We sell period kitchenware to historic houses and museum shops, and customers ask for a copper chocolate pot in the Victorian manner that they can really use. It warms the drink on a stove and serves it at table.

1. Volume: 1,000 a year, from a copperware workshop. It has no progressive tooling and cannot draw a collar out of the wall of a closed vessel.
2. Cost: at most €95 ex works, and €15,000 for all forming tools.
3. It holds 0.9 litre before any runs from the spout.
4. It works at up to 100 °C, without pressure, on a gas flame or electric plate.
5. No lead or cadmium anywhere. The drink never stands against bare copper.
6. A whisk 55 mm across goes in at the top. Meanwhile the lid stays attached and stays open by itself, and it takes a careless push of 30 N where the hand lifts it.
7. Thick chocolate must not clog the spout, and a 10 mm bottle brush must pass through it. Settled grit should stay in the pot.
8. A right-handed person pours with one hand, and the lid keeps shut unaided.
9. The handle gives a bare hand 100 mm of room and stays comfortable after ten minutes' warming.
10. The handle takes a 50 N lift at the hand, about three times the full pot, without bending for good.
11. Empty and with its lid open, the pot does not fall over when tilted 20 degrees in any direction.
12. It weighs at most 0.9 kg empty.
13. It packs assembled, lid shut, in a box 310 × 170 × 250 mm high inside.
14. Visible fixings suit the period: no screws, no plastics.

The designer's answer:

## What the numbers ask for

A full pot is about 0.7 kg of metal and wood plus a litre of drink, or 17 N. The 50 N lift is the worst case for the handle. The hand pulls about 120 mm out along the handle, so the wall sees 50 × 117 = 5.9 Nm. The worst case for the lid is the 30 N push when it is open. The tilt test is hardest with the pot empty, because the open lid and the handle then pull the balance to one side.

## Where handle, spout and hinge go

| Question | Chosen | Alternative, and why it loses |
|---|---|---|
| Handle | A quarter-turn from the spout | Opposite the spout: the forearm must rise to pour, where here the wrist only rolls |
| Foot | Bell, 134 mm across | Wall carried straight down: it stands on 96 mm and tips near 13° |
| Spout | Swan neck close to the wall | Straight at 45° from half height: about 195 mm across with the foot, in a 170 mm box |
| Spout root | Flange on the spout | Collar raised from the wall: the shop cannot make it |
| Hinge | Cast leaves | Curled soft copper strip: yields at the lid's stop |

With the side handle, the right hand rolls the pot to the left. The hinge sits above the handle with its pin along the pouring direction, so rolling does not swing the lid open. That holds only up to a full quarter-turn: past it, as when someone drains the last drops, the lid's own weight opens it over the hot drink. Before release the lid needs a catch that keeps it shut down to the last drop; the model does not have one yet. With the pot upside down, the lid's 81 g, balanced about 39 mm from the pin, open it with 0.8 × 39 = 31 Nmm, or about 0.4 N at the front of the brim. Still to be worked out is a catch that holds this with a margin, lets go when a finger lifts the lid, and does not wear through the tin. Its spring cannot be the soft copper of rim or ring.

## A body that holds a litre and stands firm

The wall closes upward at 4.5° a side to a 66 mm neck, which leaves a 64.4 mm mouth for the whisk. Up to the spout's overflow at 188 mm, the straight part holds 0.56 litre and the bell 0.46.

Adding up the pieces puts the balance of the empty, open pot about 20 mm toward the handle and 100 mm up. It stands on a ring of 65.8 mm radius, so it tips at arctan((65.8 − 20)/100), a little over 24°.

Spinning the shell from a disc would start at over 260 mm and end at a 66 mm neck, with many anneals. A wrapped, welded cone needs far less work. At 48 mm height it is 57 mm in radius and the waist is 44.6, a reduction of 1.28 to 1. That serves the cost aim.

The sheet is 0.8 mm. The pieces made from it weigh about 0.6 kg together; at 1.2 mm they would add 0.3 kg and break the mass limit.

## Getting thick chocolate out

The outlet is 42 mm across, centred at 99 mm. Its lower edge is 78 mm up, so grit settles below it. The spout narrows to about 12.5 mm inside and has no strainer. Its overflow is about 4 mm below the rim. In a pour the drink therefore reaches the lip before it reaches the mouth, and the lid needs no gasket.

The spout is pressed in two halves, parted on its plane of symmetry, so plain forms release them. Its flange laps the outlet's edge by about 3 mm for the braze.

## A lid that stays where it is put

The lid's centre of mass passes over the pin at about 80° of opening; the stop is at 110°, so weight holds the lid open. The 30 N push acts 49 mm from the pin, and the stop faces meet about 3.35 mm from it: 30 × 49 / 3.35 = 440 N. The same 1.47 Nm in a 25 mm wide, 1.5 mm thick strip gives 157 MPa, and soft copper yields near 70. Hence cast bronze leaves, plated to match. Bronze too yields near 130, so a 3 mm strut under the rim braces the body leaf; the stress that remains is still to be worked out.

A ring under the lid rests on the wired rim. Its skirt enters the mouth with about 0.6 mm all round and returns condensed steam to the pot.

## Keeping heat from the hand and load off the wall

A copper socket stands between the pot and a beech grip. The wood in the hand starts more than 20 mm outside the foot and 100 mm above the stove. The handle rises at 12.5°.

Where the socket leaves its collar it is 14 mm outside and 11 mm inside: 5,580 Nmm / 167 mm³ = 33 MPa. The drain hole underneath leaves about 156 mm³ for 5,370 Nmm: 34 MPa, half of soft copper's yield. A 2 mm plate spreads the load over the thin wall through three 4 mm rivets. If the lower rivet, 24.5 mm below the others, takes the whole couple, it carries 5,860 / 24.5 = 239 N, or 19 MPa.

## Materials and processes at 1,000 a year

| Piece | Material | Process, and what it asks |
|---|---|---|
| Body | Copper 0.8 mm, tinned inside | Wrapped, welded, waist spun; must open toward the foot to leave the mandrel |
| Bottom | Copper 0.8 mm, tinned above | Laser-cut disc |
| Rim wire | Brass, 2 mm | Rolled hoop, butted ends |
| Spout halves | Copper 0.8 mm, tinned inside | Pressed and trimmed; no undercut |
| Lid, lid ring | Copper 0.8 mm, tinned | Spun; round corners, one common brim slope |
| Hinge leaves | Phosphor bronze, copper-plated | Investment-cast, bores drilled; walls over 1 mm |
| Hinge pin, knob pin | Brass | Wire, peened when fitted |
| Handle plate | Copper 2 mm | Laser-cut, pressed with its collar |
| Socket | Copper 1.5 mm | Wrapped cone, welded |
| Grip, knob | Beech, lacquered | Turned, grain along the axis |

Bought parts are three copper truss-head rivets, an M3 brass washer and a copper clout nail.

## Hot work first, grip last

1. Roll the rim over its wire.
2. Braze the spout halves together, then braze the spout to the body with a braze that melts lower.
3. Spread and braze the socket in its plate. Rivet the plate on through the open foot.
4. Put in the bottom, fold the foot under it and solder. The fold carries the load.
5. Tin the insides. Seam the ring into the lid, solder on the lid leaf and rivet on the knob.
6. Seat the lid, offer up the body leaf, push in the hinge pin, and solder the leaf where it lies. Fitted this way, the hinge takes up the errors of rim and lid. Spread the pin's ends.
7. Leak-test and polish. Drive in the grip and nail it.

## Check against the brief

| Need | Verdict |
|---|---|
| 1 Maker's limits | Met: plain forms, no collar raised from the pot's wall |
| 2 Cost and tools | Not costed; served by the wrapped body, plain press forms and stock fixings, but to be priced against €95 and €15,000 before release |
| 3 Capacity | Met: 1.02 litres, without the spout's content |
| 4 Heat | To be tested; see below |
| 5 Food safety | Open: the tin lining is specified, but solder must still be specified free of lead and braze free of cadmium, and brass and bronze must be ordered free of lead, as their standard grades allow traces |
| 6 Whisk and lid | Mouth met, 64.4 mm; stays open, met; the push is to be worked out for the leaves and tested at their solder |
| 7 Spout | Brush met, 12.5 mm; clogging and grit to be tested |
| 8 Pouring | Missed: at a full quarter-turn the lid's weight no longer shuts it, and nothing else does; the one-handed pour is to be tested |
| 9 Grip | Room met, 108 mm beyond the grip's bead; warmth to be tested |
| 10 Handle load | To be tested: socket and rivets have margin, but bending of the 0.8 mm wall is not worked out |
| 11 Tilt | Met by estimate, about 24° |
| 12 Mass | Met, about 0.7 kg |
| 13 Box | Met: 273 × 152 × 220 mm |
| 14 Period fixings | Met: rivets, nail, peened pins |

Some weak spots stay open. Tin melts at 232 °C, so the pot must never be heated empty, and the foot's solder bears no more than the lining; the buyer has yet to be asked whether a warning is enough. Brazing leaves plate and socket soft. The bottom stands 0.8 mm above a flat plate, on its folded edge, so it warms more slowly there than on gas. At a quarter-turn some 20 to 25 ml stays in the bell with the grit. The washer and pin tail under the lid are bare brass in the steam, which drips back into the drink, so both must be tinned.

design.py (build123d, millimetres) builds the pieces and their assembly, and ends with product, the parts list, where each made piece names the folder of its shop programs. Its other words: bodies: what moves as one, the first standing still; joins: how the copies of a body hold; joints: a tree, each at 0 in the pose drawn; holds_by: the pair that keeps a setting, or hand, or load; stops: copies that meet at the end of a range; order: each copy with the way it comes from, and how far; show: about six seconds of the product at work; set: formed after fitting; carries: the load of its use; yearly: how many are made in a year; spec: the ratings, loads, sizes and flows of such a product.

FILE: design.py
"""Copper chocolate pot: flared body, swan-neck spout, hinged lid, and a turned side handle along +x."""

from functools import cache
from math import cos, hypot, radians, tan

from build123d import *


THIN = 0.8  # sheet of body, bottom, spout and lid
THICK = 1.5  # sheet of the socket
PLATE_T = 2  # sheet of the handle plate, which brazing leaves soft
GAP = 0.05  # room for solder in a lap
SEAM_R = 1.5 * THIN  # outside of an edge that is folded round another sheet

# Body: one wrapped sheet with its seam down the handle's side
FOOT_R = 67
BODY_H = 192
NECK_R = 33
TAPER = 4.5
FLARE_Z, FLARE_R = 48, 195  # the straight wall bends into the bell
BELL, BELL_R = (50, 21), 57
CREASE_R = 65
FOOT_LAP = 2.5  # the foot's edge is closed under the bottom
BOTTOM_R = FOOT_R - SEAM_R  # a plain disc
WIRE_D = 2  # wire in the rolled rim
WIRE_R, WIRE_Z = NECK_R + WIRE_D / 2, BODY_H - THIN - WIRE_D / 2
WIRE_ANGLE, ROLL_ANGLE = 359, 295  # the hoop round the neck, and the edge round the wire
OUTLET_Z = 99
OUTLET_D = 42  # it ends where the spout's flange meets the wall
WELD_TURN, WELD_W, WELD_H = -8, 2, 0.15  # the seam's dressed crown; it passes between the rivets
WELD_SPANS = [(3, 70), (117, 154)]  # heights; it is filed flush under handle plate and hinge

# Spout: each row is a round section from its back (x, z) to its belly (x, z)
SPOUT_TURN = -90  # square to the handle
SPOUT_SEAM = 0.15  # room for braze between the trimmed edges
SPOUT_ROWS = [
    ((29, 119), (29, 77.5)),
    ((38.5, 119), (46, 79)),
    ((45, 119.5), (58, 86)),
    ((48, 123.5), (65.5, 100)),
    ((49, 132), (66.5, 120)),
    ((50, 146), (66, 143)),
    ((51, 164.5), (66, 163.5)),
    ((53.5, 181.5), (67, 177.5)),
    ((59.5, 194), (70.5, 184.5)),
    ((71, 201), (77.5, 187)),
    ((89, 202.5), (89, 186.5)),
]
FLANGE_H, FLANGE_W, FLANGE_BLEND = 50.5, 47.5, 1.6
FLANGE_TOP = [(40, 126.5), (30, 104.5)]  # behind the neck it is trimmed along this line
LIP = [(77.5, 204), (77, 197), (78.5, 192.5), (83.5, 189), (86.5, 184.5)]  # the mouth is cut back along this curve

# Lid: heights from the top of the rim
LID_H = 10.5
LID_FLAT, LID_DOME_R = 14, 120
LID_SHOULDER, LID_SHOULDER_R = (32, 9), 3.5
LID_COVE, LID_COVE_R = 34, 1.6
BRIM_SLOPE, BRIM_OVER = 12, 4  # it runs on so far beyond its seat on the rim
BRIM_EDGE = Vector(WIRE_R, WIRE_Z - BODY_H) + Vector(BRIM_OVER, WIRE_D / 2 + SEAM_R).rotate(Axis.Z, -BRIM_SLOPE)  # centre of the fold
BRIM_LAP = 1.5  # the fold holds the ring's flange, which lies close under the whole brim
RING_R, RING_H = NECK_R - THIN - 0.3, 7  # plain skirt that enters the mouth
RING_TAPER = 5  # its lead into the mouth

# Hinge: two cast leaves with five knuckles, of which the body has the outer two and the middle one
HINGE_X, HINGE_Z = 44, BODY_H - 1.5
HINGE_W, BARREL_R = 25, 2.5
PIN_D, PIN_HOLE = 2.5, 2.7
PIN_HEAD_D, PIN_HEAD_H = 4, 1
PLAY = 0.3  # round and beside the knuckles
KNUCKLE_PITCH = (HINGE_W + PLAY) / 5
KNUCKLE_W = KNUCKLE_PITCH - PLAY
BODY_KNUCKLES, LID_KNUCKLES = (-2, 0, 2), (-1, 1)  # in pitches from the middle
LID_OPEN, STOP_R = 110, 3.9  # the leaves' shoulders meet along the whole barrel as the lid's stop
WEDGE_L, WEDGE_SLOPE = 15, 12  # the lid leaf rises from the pin to the lid's step
WEDGE_W, WEDGE_H = 18, 5.5  # its inner end takes in the solder's fillet and stands higher for a hand's push
LEAF_T, LEAF_LEAN, LEAF_BLEND = 1.5, 55, 15
STRUT_TOP, STRUT_H = HINGE_Z - BARREL_R - PLAY, 3  # it braces the body leaf against the wall under the rim
CAST_R = 0.8  # inside corners
TAIL_R, TAIL_Z, TAIL_ARC = 14, 168, 105
WAIST = (10.5, 178)  # (y, z) where the tail's outline turns hollow

# Knob: corners (r, z, radius) above the lid
KNOB_H = 16
KNOB_FOOT_R, KNOB_TOP_R = 6, 3.2
KNOB = [(6.5, 1, 1), (4, 5, 4), (5.5, 7.8, 1), (9.2, 8.2, 1.5), (8.8, 14, 5), (KNOB_TOP_R, 15.5, 0.3)]
STEM_D, STEM_HOLE = 3, 3.2
CAP_D, CAP_H, CAP_EDGE = 7.5, 1.2, 0.5
WASHER_D, WASHER_H = 7, 0.5  # ISO 7089 size 3
PEEN_D, PEEN_H = 5, 1.5
STEM_L = KNOB_H + THIN + WASHER_H

# Handle plate: corners (down, across, radius) from the socket's axis
HANDLE_Z, HANDLE_RISE = 104.5, 12.5
PLATE_TOP = (-12, 0, 60)
PLATE_SIDE = [(-9, 23, 9), (8, 23, 8), (17.5, 14, 25)]
PLATE_POINT = (42.5, 0, 2)
BOSS_BORE, BOSS_H, BOSS_BLEND = 14, 5.6, 1.2  # the collar round the socket, its height from the wall
RIVETS = [(-23, HANDLE_Z), (23, HANDLE_Z), (0, 80)]  # (degrees, z) on the wall
RIVET_D, RIVET_HOLE = 4, 4.2
RIVET_HEAD_D, RIVET_HEAD_H = 8, 1.5
RIVET_TAIL_D, RIVET_TAIL_H = 6.5, 2
RIVET_GRIP = PLATE_T + THIN + 0.2  # the tail bridges the wall's curve

# Socket and grip: lengths run along the handle from the wall
SOCKET_L, SOCKET_TAPER = 51, 5.5  # a wrapped cone, which seats in the mouth of the plate's collar
SOCKET_CLEAR = 0.3  # its root is spread behind the collar and filed so far clear of the wall
SOCKET_WELD_TURN = 90  # its seam lies on the far side, where bending is least
DRAIN_AT, DRAIN_D = 10, 3  # drains and airs the room behind the tenon
SOCKET_LIP_R, SOCKET_LIP = 2.4, 40  # radius and angle of the turned-out mouth
TENON_L, TENON_LEAD = 35, 1
TENON_TIGHT = 0.04  # on the radius, in wood dried to 4% moisture, so that use can only swell it
BEAD_AT, BEAD_R, BEAD_W = 55, 14.5, 6.5  # the shoulder stands off, so that the taper can draw tight
BEAD_ROOT_R, GRIP_BASE_R = 12.8, 13.5  # a groove parts the bead from the grip
GRIP = [(5, 88, 70), (17.5, 144, 55), (5, 170, 4)]  # corners (r, length, radius): neck, bulb, tip
GRIP_END_R = 2
NAIL_AT, NAIL_TURN = 43, -40
NAIL_HEAD_D, NAIL_HEAD_H = 7, 0.7
NAIL_D, NAIL_HOLE, NAIL_PILOT = 2.5, 2.6, 2.3  # it runs through the tenon and both walls of the socket
NAIL_TAIL_D, NAIL_TAIL_H = 4.5, 1.2  # its point is nipped off and the end riveted over


def wall_r(z):
    """Outside radius of the straight part of the wall."""
    return NECK_R + (WIRE_Z - z) * tan(radians(TAPER))


def on_wall(turn, z):
    """A place on the wall, so many degrees from the handle, with its z pointing outward."""
    return Rot(Z=turn) * Location((wall_r(z), 0, z), (0, 90 - TAPER, 0))


def socket_r(length):
    """Outside radius of the socket's cone."""
    return BOSS_BORE / 2 + (length - BOSS_H) * tan(radians(SOCKET_TAPER))


def on_socket(turn, length):
    """A place on the socket, so many degrees from its underside, with its z pointing outward."""
    return Rot(Z=turn) * Location((socket_r(length), 0, length), (0, 90 + SOCKET_TAPER, 0))


HINGE = Pos(HINGE_X, 0, HINGE_Z)
WEDGE = HINGE * Rot(Y=WEDGE_SLOPE)  # each leaf runs along -x of its place
LEAF = HINGE * Rot(Y=LEAF_LEAN - 90)
STOP = Plane(WEDGE * Rot(Y=LID_OPEN - 90))  # the face of the body leaf's shoulder
HANDLE = Location((wall_r(HANDLE_Z), 0, HANDLE_Z), (0, 90 - HANDLE_RISE, 0))
OUTLET = on_wall(SPOUT_TURN, OUTLET_Z)
RIVET_PLACES = [on_wall(turn, z) for turn, z in RIVETS]
DRAIN, NAIL = on_socket(0, DRAIN_AT), on_socket(NAIL_TURN, NAIL_AT)
NAIL_L = 2 * socket_r(NAIL_AT) * cos(radians(SOCKET_TAPER)) / cos(radians(2 * SOCKET_TAPER))  # across the socket
NAIL_TAIL = NAIL * Pos(Z=-NAIL_L) * Rot(Y=180 - 2 * SOCKET_TAPER)


def rounded(start, corners, end):
    """Lines from start to end through corners (x, y, radius), as edges in order."""
    with BuildLine(mode=Mode.PRIVATE) as path:
        FilletPolyline(start, *[c[:2] for c in corners], end, radius=[c[2] for c in corners])
    edges = list(path.wire().order_edges())
    return edges if (edges[0] @ 0 - Vector(start)).length < GAP else [e.reversed() for e in edges[::-1]]


def bend(edge, radius, angle):
    """The arc that goes on from an edge, to the left if the angle is positive."""
    centre = edge @ 1 + (edge % 1).rotate(Axis.Z, 90 if angle > 0 else -90) * radius
    return Edge.make_three_point_arc(*[centre + (edge @ 1 - centre).rotate(Axis.Z, angle * u) for u in (0, 0.5, 1)])


def straight(edge, length):
    """The line that goes on from an edge."""
    return Edge.make_line(edge @ 1, edge @ 1 + (edge % 1) * length)


def beside(edges, distance):
    """The lines and arcs that run at a distance to the right of the given ones."""
    rows = [[e @ u + (e % u).rotate(Axis.Z, -90) * distance for u in (0, 0.5, 1)] for e in edges]
    return [Edge.make_line(a, c) if e.geom_type == GeomType.LINE else Edge.make_three_point_arc(a, b, c) for e, (a, b, c) in zip(edges, rows)]


def sheet(edges, thickness):
    """The section of a sheet that lies to the right of the edges."""
    face, back = beside(edges, 0), beside(edges, thickness)
    return Face(Wire([*face, *back, Edge.make_line(face[0] @ 0, back[0] @ 0), Edge.make_line(face[-1] @ 1, back[-1] @ 1)]))


def spun(edges, thickness):
    """A round shell on a line of (r, z)."""
    with BuildPart() as shell:
        with BuildSketch(Plane.XZ):
            add(sheet(edges, thickness))
        revolve(axis=Axis.Z)
    return shell.part.rotate(Axis.Z, 180)


def turned(edges):
    """A round solid inside a line of (r, z)."""
    first, last = edges[0] @ 0, edges[-1] @ 1
    with BuildPart() as solid:
        with BuildSketch(Plane.XZ):
            with BuildLine():
                add(edges)
                Polyline(last, (0, last.Y), (0, first.Y), first)
            make_face()
        revolve(axis=Axis.Z)
    return solid.part


def dome(diameter, height):
    """A round head on z = 0."""
    radius = (diameter**2 / 4 + height**2) / (2 * height)
    with BuildPart() as head:
        with Locations((0, 0, height - radius)):
            Sphere(radius)
        split(bisect_by=Plane.XY)
    return head.part


def wall_cone(out):
    """All that lies within a distance of the straight wall's outside."""
    return Solid.make_cone(wall_r(0) + out, wall_r(2 * BODY_H) + out, 2 * BODY_H).rotate(Axis.Z, 180)


def blended(out, stub, radius):
    """That cone with a stub blended into it."""
    with BuildPart() as shape:
        add(wall_cone(out))
        add(stub)
        fillet(shape.edges(Select.NEW), radius)
    return shape.part


@cache
def spout_skin(inset):
    """The +y half of the spout as a solid, so far inside its outer surface."""
    rows = list(range(len(SPOUT_ROWS)))
    back, belly = (Edge.make_spline([(x, 0, z) for x, z in side], parameters=rows).geom_adaptor() for side in zip(*SPOUT_ROWS))
    sections = []
    for u in [k / 3 for k in range(3 * rows[-1] + 1)]:
        a, b, a_way, b_way = (Vector(v) for v in (back.Value(u), belly.Value(u), back.DN(u, 1), belly.DN(u, 1)))
        taper = (a_way - b_way).dot(a - b) / (a_way + b_way).cross(a - b).length
        depth = (a - b).length / 2 - inset * hypot(1, taper)
        a += a_way.normalized().rotate(Axis.Y, 90) * inset
        b -= b_way.normalized().rotate(Axis.Y, 90) * inset
        plane = Plane((a + b) / 2, x_dir=a - b, z_dir=(a - b).cross(Vector(0, 1, 0)))
        sections.append(Wire([Edge.make_ellipse((a - b).length / 2, depth, plane, 0, 180), Edge.make_line(b, a)]))
    return Solid.make_loft(sections)


@cache
def spout_form(inset):
    """All that lies behind the spout's face that is so far in: the spout, and the wall under its flange."""
    return blended(GAP + THIN - inset, spout_skin(inset) + spout_skin(inset).mirror(Plane.XZ), FLANGE_BLEND + inset)


def body_line():
    """The outside of the body, from the neck down the bell to the crease at the foot."""
    corners = [(wall_r(FLARE_Z), FLARE_Z, FLARE_R), (*BELL, BELL_R), (CREASE_R, 2 * SEAM_R, THIN)]
    return rounded((NECK_R, WIRE_Z), corners, (BOTTOM_R, 2 * SEAM_R))


def make_body():
    side = body_line()
    roll = bend(side[0].reversed(), WIRE_D / 2, -ROLL_ANGLE).reversed()
    fold = bend(side[-1], SEAM_R, -180)
    with BuildPart() as weld:  # the seam's crown
        with BuildSketch(Plane(on_wall(0, WIRE_Z) * Rot(Y=90) * Pos(X=WELD_H))):
            Ellipse(2 * WELD_H, WELD_W / 2)
        sweep(path=Plane.XZ * Wire(beside(side[:-2], 0)))
        add([Solid.make_cylinder(FOOT_R, high - low, Plane.XY.offset(low)) for low, high in WELD_SPANS], mode=Mode.INTERSECT)
    with BuildPart() as body:
        add(spun([roll, *side, fold, straight(fold, FOOT_LAP)], THIN))
        add(Rot(Z=WELD_TURN) * weld.part)
        with Locations(OUTLET):
            Cylinder(OUTLET_D / 2, NECK_R, mode=Mode.SUBTRACT)
        with Locations(*RIVET_PLACES):
            Cylinder(RIVET_HOLE / 2, 4 * THIN, mode=Mode.SUBTRACT)
    return body.part


def make_bottom():
    with BuildPart() as bottom:
        with BuildSketch():
            Circle(BOTTOM_R)
        extrude(amount=THIN)
    return bottom.part


def make_rim_wire():
    with BuildPart() as wire:
        with BuildSketch(Plane.XZ), Locations((WIRE_R, 0)):
            Circle(WIRE_D / 2)
        revolve(axis=Axis.Z, revolution_arc=WIRE_ANGLE)
    return wire.part


@cache
def make_spout_left():
    with BuildPart() as scrap:  # what lies on the wall beyond the flange
        add(wall_cone(2 * THIN))
        with BuildSketch(Plane(on_wall(0, OUTLET_Z))):
            Ellipse(FLANGE_H / 2, FLANGE_W / 2)
        extrude(amount=NECK_R / 2, both=True, mode=Mode.SUBTRACT)
    with BuildPart() as half:
        add(spout_form(0))
        add(spout_form(THIN), mode=Mode.SUBTRACT)
        add(scrap.part, mode=Mode.SUBTRACT)
        with BuildSketch(Plane.XZ.offset(-SPOUT_SEAM / 2)):  # trimmed at mouth, flange and seam
            with BuildLine():
                Spline(*LIP)
                Polyline(LIP[0], (FLANGE_TOP[0][0], LIP[0][1]), *FLANGE_TOP, (0, 0), (LIP[-1][0], 0), LIP[-1])
            make_face()
        extrude(amount=-NECK_R, mode=Mode.INTERSECT)
    return half.part


def make_spout_right():
    with BuildPart() as half:
        mirror(make_spout_left(), about=Plane.XZ)
    return half.part


def lid_line():
    """The top of the lid, from its middle to the edge of the brim."""
    end = BRIM_EDGE + Vector(0, SEAM_R).rotate(Axis.Z, -BRIM_SLOPE)
    cove = (LID_COVE, end.Y + (end.X - LID_COVE) * tan(radians(BRIM_SLOPE)), LID_COVE_R)
    return rounded((STEM_HOLE / 2, LID_H), [(LID_FLAT, LID_H, LID_DOME_R), (*LID_SHOULDER, LID_SHOULDER_R), cove], end)


def make_lid():
    top = lid_line()
    fold = bend(top[-1], SEAM_R, -180)
    with BuildPart() as lid:
        with BuildSketch(Plane.XZ):
            add(sheet([*top, fold, straight(fold, BRIM_LAP)], THIN))
        revolve(axis=Axis.Z)
    return lid.part


def ring_line():
    """The inside of the lid ring, from the skirt's edge to the end of its flange."""
    r, end = RING_R - THIN, BRIM_EDGE + Vector(0, THIN / 2).rotate(Axis.Z, -BRIM_SLOPE)
    top = end.Y + (end.X - r) * tan(radians(BRIM_SLOPE))
    return rounded((r - (top + RING_H) * tan(radians(RING_TAPER)), -RING_H), [(r, top, 2.5 * THIN)], end)


def make_lid_ring():
    with BuildPart() as ring:
        with BuildSketch(Plane.XZ):
            add(sheet(ring_line(), THIN))
        revolve(axis=Axis.Z)
    return ring.part


def knuckles(places, play=0):
    """Lengths of the barrel along y; with play, the room that they turn in."""
    with BuildPart() as barrel:
        with Locations(*[(0, k * KNUCKLE_PITCH) for k in places]):
            Cylinder(BARREL_R + play, KNUCKLE_W + 2 * play, rotation=(90, 0, 0))
    return barrel.part


def wedge():
    """The block of the lid leaf, behind and above the pin."""
    side = [(-WEDGE_L, -WEDGE_W / 2), (-STOP_R, -HINGE_W / 2), (0, -HINGE_W / 2)]
    with BuildPart() as block:
        with BuildSketch():
            Polygon(*side, *[(x, -y) for x, y in side[::-1]], align=None)
        extrude(amount=WEDGE_H)
        split(bisect_by=Plane((0, 0, STOP_R), z_dir=(WEDGE_H - STOP_R, 0, WEDGE_L)), keep=Keep.BOTTOM)
    return block.part


def make_lid_leaf():
    top = lid_line()
    seat = turned(beside([*top, bend(top[-1], SEAM_R, BRIM_SLOPE - 180)], -GAP))
    with BuildPart() as leaf:
        add(wedge())
        add(WEDGE.inverse() * Location((0, 0, BODY_H), (0, 0, 180)) * seat, mode=Mode.SUBTRACT)
        add(knuckles(BODY_KNUCKLES, PLAY), mode=Mode.SUBTRACT)
        add(knuckles(LID_KNUCKLES))
        with Locations(Plane.XZ):
            Hole(PIN_HOLE / 2)
    return leaf.part


def leaf_form(out):
    """All that lies behind the body leaf's face that is so far out: the wall, and the lean toward the pin."""
    lean = LEAF * Pos(-2.5 * TAIL_R, -1.5 * TAIL_R, LEAF_T - STOP_R - out) * Solid.make_box(4 * TAIL_R, 3 * TAIL_R, NECK_R)
    with BuildPart() as form:
        add(wall_cone(GAP + out))
        add(lean)
        fillet(form.edges(Select.NEW).sort_by_distance((wall_r(TAIL_Z), 0, TAIL_Z))[0], LEAF_BLEND - out)
    return form.part


def make_body_leaf():
    with BuildPart() as hollow:  # behind the strap, under the strut
        add(leaf_form(0))
        split(bisect_by=Plane.XY.offset(STRUT_TOP - STRUT_H), keep=Keep.BOTTOM)
        fillet(hollow.edges().sort_by_distance(HINGE.position)[0], CAST_R)
    with BuildPart() as leaf:
        with BuildSketch(Plane.YZ):
            with BuildLine():
                tail = CenterArc((0, TAIL_Z), TAIL_R, -90, TAIL_ARC)
                waist = TangentArc(tail @ 1, WAIST, tangent=tail % 1)
                neck = TangentArc(WAIST, (HINGE_W / 2, STRUT_TOP - LEAF_T), tangent=waist % 1)
                Polyline(neck @ 1, (HINGE_W / 2, HINGE_Z), (0, HINGE_Z))
                mirror(about=Plane.YZ)
            make_face()
        extrude(amount=FOOT_R, dir=(1, 0, 0))
        add(leaf_form(LEAF_T), mode=Mode.INTERSECT)
        add(hollow.part, mode=Mode.SUBTRACT)
        add(wall_cone(GAP), mode=Mode.SUBTRACT)
        split(bisect_by=STOP, keep=Keep.BOTTOM)
        with Locations((HINGE_X, 0, STRUT_TOP)):  # room for the rolled rim and the lid's edge
            Box(HINGE_X, 2 * HINGE_W, HINGE_W, align=(Align.MAX, Align.CENTER, Align.MIN), mode=Mode.SUBTRACT)
        add(HINGE * knuckles(LID_KNUCKLES, PLAY), mode=Mode.SUBTRACT)
        add(HINGE * knuckles(BODY_KNUCKLES))
        with Locations(*[(HINGE_X, k * KNUCKLE_PITCH, HINGE_Z) for k in BODY_KNUCKLES]):  # each stands on the strut
            Box(BARREL_R, KNUCKLE_W, HINGE_Z - STRUT_TOP, align=(Align.MAX, Align.CENTER, Align.MAX))
        fillet(leaf.edges(Select.LAST).filter_by(Axis.Y).group_by(Axis.Z)[0].group_by(Axis.X)[0], CAST_R)
        with Locations(HINGE * Rot(X=90)):
            Hole(PIN_HOLE / 2)
    return leaf.part


def make_hinge_pin():
    with BuildPart() as pin:
        Cylinder(PIN_D / 2, HINGE_W)
        with Locations(Pos(Z=HINGE_W / 2), Rot(X=180) * Pos(Z=HINGE_W / 2)):
            add(dome(PIN_HEAD_D, PIN_HEAD_H))
    return pin.part


def knob_line():
    return rounded((KNOB_FOOT_R, 0), KNOB, (KNOB_TOP_R, KNOB_H))


def make_knob():
    with BuildPart() as knob:
        add(turned(knob_line()))
        Hole(STEM_HOLE / 2)
    return knob.part


def make_knob_pin():
    with BuildPart() as pin:
        Cylinder(CAP_D / 2, CAP_H, align=(Align.CENTER, Align.CENTER, Align.MIN))
        fillet(pin.edges().filter_by(GeomType.CIRCLE), CAP_EDGE)
        Cylinder(STEM_D / 2, STEM_L, align=(Align.CENTER, Align.CENTER, Align.MAX))
        add(Rot(X=180) * Pos(Z=STEM_L) * dome(PEEN_D, PEEN_H))
    return pin.part


def make_washer():
    with BuildPart() as washer:
        with BuildSketch():
            Circle(WASHER_D / 2)
            Circle(STEM_HOLE / 2, mode=Mode.SUBTRACT)
        extrude(amount=WASHER_H)
    return washer.part


def plate_form(out):
    """All that lies behind the handle plate's face that is so far out: the wall, and the collar."""
    boss = HANDLE * Pos(Z=-BOSS_H) * Solid.make_cylinder(BOSS_BORE / 2 + out, 3 * BOSS_H)
    return HANDLE.inverse() * blended(GAP + out, boss, BOSS_BLEND + PLATE_T - out)


def make_handle_plate():
    corners = [PLATE_TOP, *[(x, -y, r) for x, y, r in PLATE_SIDE], PLATE_POINT, *PLATE_SIDE[::-1]]
    with BuildPart() as plate:
        with BuildSketch() as shield:
            Polygon(*[c[:2] for c in corners], align=None)
            for x, y, radius in corners:
                fillet(shield.vertices().sort_by_distance((x, y))[0], radius)
        extrude(amount=NECK_R, both=True)
        add(plate_form(PLATE_T), mode=Mode.INTERSECT)
        split(bisect_by=Plane.XY.offset(BOSS_H), keep=Keep.BOTTOM)
        add(plate_form(0), mode=Mode.SUBTRACT)
        with Locations(*[HANDLE.inverse() * place for place in RIVET_PLACES]):
            Cylinder(RIVET_HOLE / 2, 4 * PLATE_T, mode=Mode.SUBTRACT)
    return plate.part


def make_rivet():
    with BuildPart() as rivet:
        Cylinder(RIVET_D / 2, RIVET_GRIP, align=(Align.CENTER, Align.CENTER, Align.MAX))
        add(dome(RIVET_HEAD_D, RIVET_HEAD_H))
        add(Rot(X=180) * Pos(Z=RIVET_GRIP) * dome(RIVET_TAIL_D, RIVET_TAIL_H))
    return rivet.part

def make_socket():
    collar = Plane.XY.offset(BOSS_H)
    cone = Edge.make_line(*[(socket_r(length), length) for length in (0, SOCKET_L - SOCKET_LIP_R)])
    with BuildPart() as root:  # it follows the collar round its bend
        add(plate_form(-GAP))
        add(plate_form(-GAP - THICK), mode=Mode.SUBTRACT)
        add(HANDLE.inverse() * wall_cone(SOCKET_CLEAR), mode=Mode.SUBTRACT)
        split(bisect_by=collar, keep=Keep.BOTTOM)
    with BuildPart() as socket:
        add(spun([cone, bend(cone, SOCKET_LIP_R, -SOCKET_LIP)], -THICK))
        split(bisect_by=collar)
        add(root.part)
        with Locations(DRAIN):
            Cylinder(DRAIN_D / 2, 4 * THICK, mode=Mode.SUBTRACT)
        with Locations(NAIL):
            Hole(NAIL_HOLE / 2)
    return socket.part


def grip_line():
    """The outline of the grip, from the tenon's end over the bead to the tip."""
    start, base = SOCKET_L - TENON_L, BEAD_AT + BEAD_W
    r0, r1 = (socket_r(s) - THICK / cos(radians(SOCKET_TAPER)) + TENON_TIGHT for s in (start + TENON_LEAD, BEAD_AT))
    tenon = [(r0 - TENON_LEAD, start), (r0, start + TENON_LEAD), (r1, BEAD_AT), (BEAD_ROOT_R, BEAD_AT)]
    bead = Edge.make_three_point_arc(tenon[-1], (BEAD_R, BEAD_AT + BEAD_W / 2), (BEAD_ROOT_R, base))
    groove = Edge.make_line(bead @ 1, (GRIP_BASE_R, base + GRIP_BASE_R - BEAD_ROOT_R))
    return [*map(Edge.make_line, tenon, tenon[1:]), bead, groove, *rounded(groove @ 1, GRIP, (GRIP_END_R, GRIP[-1][1]))]


def make_grip():
    with BuildPart() as grip:
        add(turned(grip_line()))
        with Locations(NAIL):
            Hole(NAIL_PILOT / 2)
    return grip.part


def make_nail():
    with BuildPart() as nail:
        Cylinder(NAIL_D / 2, NAIL_L + NAIL_TAIL_H / 3, align=(Align.CENTER, Align.CENTER, Align.MAX))
        Cylinder(NAIL_HEAD_D / 2, NAIL_HEAD_H, align=(Align.CENTER, Align.CENTER, Align.MIN))
        add(NAIL.inverse() * NAIL_TAIL * dome(NAIL_TAIL_D, NAIL_TAIL_H))
    return nail.part


if __name__ == "__main__":
    rivet = make_rivet()
    assembly = Compound(children=[
        Location() * make_body(),  # Body-1
        Location((0, 0, THIN)) * make_bottom(),  # Bottom-1
        Location((0, 0, WIRE_Z)) * make_rim_wire(),  # Rim wire-1
        Rot(Z=SPOUT_TURN) * make_spout_left(),  # Spout left-1
        Rot(Z=SPOUT_TURN) * make_spout_right(),  # Spout right-1
        Location((0, 0, BODY_H)) * make_lid(),  # Lid-1
        Location((0, 0, BODY_H)) * make_lid_ring(),  # Lid ring-1
        WEDGE * make_lid_leaf(),  # Lid leaf-1
        Location() * make_body_leaf(),  # Body leaf-1
        HINGE * Rot(X=90) * make_hinge_pin(),  # Hinge pin-1
        Location((0, 0, BODY_H + LID_H)) * make_knob(),  # Knob-1
        Location((0, 0, BODY_H + LID_H + KNOB_H)) * make_knob_pin(),  # Knob pin-1
        Location((0, 0, BODY_H + LID_H - THIN - WASHER_H)) * make_washer(),  # Washer-1
        HANDLE * make_handle_plate(),  # Handle plate-1
        *[place * Pos(Z=GAP + PLATE_T) * rivet for place in RIVET_PLACES],  # Rivet
        HANDLE * make_socket(),  # Socket-1
        HANDLE * make_grip(),  # Grip-1
        HANDLE * NAIL * make_nail(),  # Nail-1
    ])

ALONG_HANDLE = Plane(HANDLE).z_dir
COPPER = {"material": "copper", "finish": "copper"}  # deoxidised Cu-DHP, which is soft near the brazes
BRONZE = {"material": "phosphor bronze", "finish": "copper"}  # casting grade CuSn11P, plated to match
BRASS = {"material": "brass C260", "finish": "brass"}

product = {
    "name": "Copper chocolate pot",
    "yearly": 1000,
    "pieces": {
        "Body": {"folder": "body", **COPPER, "set": True},  # tinned inside
        "Bottom": {"folder": "bottom", **COPPER},  # tinned on its upper face
        "Rim wire": {"folder": "rim_wire", **BRASS},
        "Spout left": {"folder": "spout_left", **COPPER},  # tinned inside
        "Spout right": {"folder": "spout_right", **COPPER},  # tinned inside
        "Lid": {"folder": "lid", **COPPER, "inside": "tin", "set": True},
        "Lid ring": {"folder": "lid_ring", "material": "copper", "finish": "tin"},
        "Lid leaf": {"folder": "lid_leaf", **BRONZE},
        "Body leaf": {"folder": "body_leaf", **BRONZE},
        "Hinge pin": {"folder": "hinge_pin", **BRASS, "set": True},  # half-hard wire
        "Knob": {"folder": "knob", "material": "beech", "finish": "#4a372c paint"},
        "Knob pin": {"folder": "knob_pin", **BRASS, "finish": "bronze", "set": True},  # darkened brass
        "Washer": {"bought": "ISO7089 M3", **BRASS},
        "Handle plate": {"folder": "handle_plate", **COPPER},
        "Rivet": {"bought": "copper truss-head rivet 4 x 6", **COPPER, "set": True},  # the tail is tinned with the wall
        "Socket": {"folder": "socket", **COPPER, "set": True},
        "Grip": {"folder": "grip", "material": "beech", "finish": "black paint"},
        "Nail": {"bought": "copper clout nail 2.5 x 30", **COPPER, "set": True},
    },
    "bodies": {"pot": ["Body-1"], "lid": ["Lid-1", "Lid ring-1", "Lid leaf-1", "Knob-1", "Knob pin-1", "Washer-1"]},
    "joins": [
        ["Body-1", "Rim wire-1", "crimp"],
        ["Body-1", "Bottom-1", "crimp"],
        ["Body-1", "Bottom-1", "solder"],  # sealed with the lining's tin; the fold carries the load
        ["Spout left-1", "Spout right-1", "solder"],  # edge to edge, with a braze that melts above the next one
        ["Spout left-1", "Body-1", "solder"],  # silver braze under the flange
        ["Spout right-1", "Body-1", "solder"],
        ["Socket-1", "Handle plate-1", "stake"],  # the collar is locked between the cone and the spread root
        ["Socket-1", "Handle plate-1", "solder"],  # silver braze
        *[[f"Rivet-{n}", "Body-1", "stake"] for n, _ in enumerate(RIVETS, 1)],
        ["Handle plate-1", "Body-1", "solder"],  # sweated all over, which seals the rivets' holes
        ["Grip-1", "Socket-1", "press"],  # a taper, driven until tight
        ["Nail-1", "Grip-1", "press"],  # nailed through a pilot hole
        ["Nail-1", "Socket-1", "stake"],
        ["Body leaf-1", "Body-1", "solder"],  # soft solder under tail and strut
        ["Lid-1", "Lid ring-1", "crimp"],
        ["Lid-1", "Lid ring-1", "solder"],  # sweated with tin over the whole flange, and wiped to a fillet inside
        ["Lid leaf-1", "Lid-1", "solder"],  # soft solder on step and brim
        ["Hinge pin-1", "Body leaf-1", "stake"],
        ["Knob pin-1", "Washer-1", "stake"],
    ],
    "joints": [{"name": "lid", "type": "hinge", "on": "pot", "moves": "lid", "at": [HINGE_X, 0, HINGE_Z], "axis": [0, 1, 0],
                "range": [0, LID_OPEN], "holds_by": "hand"}],  # its weight holds it shut, and open past centre
    "stops": [
        {"joint": "lid", "at": 0, "between": ["Lid ring-1", "Body-1"]},
        {"joint": "lid", "at": LID_OPEN, "between": ["Lid leaf-1", "Body leaf-1"]},
    ],
    "order": [
        {"put": ["Body-1"]},
        {"put": ["Rim wire-1"], "from": [0, 0, 1], "travel": 20},
        {"group": "spout", "steps": [{"put": ["Spout left-1"]}, {"put": ["Spout right-1"], "from": Vector(0, -1).rotate(Axis.Z, SPOUT_TURN), "travel": 30}]},
        {"put": ["@spout"], "from": Plane(OUTLET).z_dir, "travel": 50},  # centred on a plug in the outlet, its flange dressed close
        {"group": "socket", "steps": [{"put": ["Handle plate-1"]}, {"put": ["Socket-1"], "from": ALONG_HANDLE, "travel": 20}]},
        {"put": ["@socket"], "from": [1, 0, 0], "travel": 40},
        *[{"put": [f"Rivet-{n}"], "from": Plane(place).z_dir, "travel": 20} for n, place in enumerate(RIVET_PLACES, 1)],
        {"put": ["Bottom-1"], "from": [0, 0, -1], "travel": 20},
        {"group": "lid", "steps": [
            {"put": ["Lid-1"]},
            {"put": ["Lid ring-1"], "from": [0, 0, -1], "travel": 20},
            {"put": ["Lid leaf-1"], "from": [1, 0, 1], "travel": 20},
            {"put": ["Knob-1"], "from": [0, 0, 1], "travel": 20},
            {"put": ["Washer-1"], "from": [0, 0, -1], "travel": 30},
            {"put": ["Knob pin-1"], "from": [0, 0, 1], "travel": 30},
        ]},
        {"put": ["@lid"], "from": [0, 0, 1], "travel": 30},
        {"put": ["Body leaf-1"], "from": [1, 0, -2], "travel": 20},  # soldered only once the pin is in
        {"put": ["Hinge pin-1"], "from": [0, 1, 0], "travel": 40},
        {"put": ["Grip-1"], "from": ALONG_HANDLE, "travel": 50},
        {"put": ["Nail-1"], "from": Plane(HANDLE * NAIL).z_dir, "travel": 35},  # its pilot is drilled now, through the socket
    ],
    "carries": [{"on": ["Bottom-1"], "newtons": 10}],
    "spec": {
        "size": [None, None, 220],
        "grams": 700,
        "celsius": [5, 100],
        "work": [{"drive": "lid", "by": "finger", "out": "lid", "travel": LID_OPEN}],
        "loads": [{"on": "Grip-1", "newtons": 50, "way": [0, 0, 1], "at": (HANDLE * Pos(Z=120)).position}],  # three times the filled weight
        "flows": [{"of": "water", "bar": 0, "in": [0, 0, BODY_H - 15], "out": Vector(72, 0, 194).rotate(Axis.Z, SPOUT_TURN), "bore": 10}],
    },
    "show": [{"move": {"lid": LID_OPEN}, "seconds": 2.5}, {"move": {"lid": LID_OPEN}, "seconds": 1}, {"move": {"lid": 0}, "seconds": 2.5}],
}
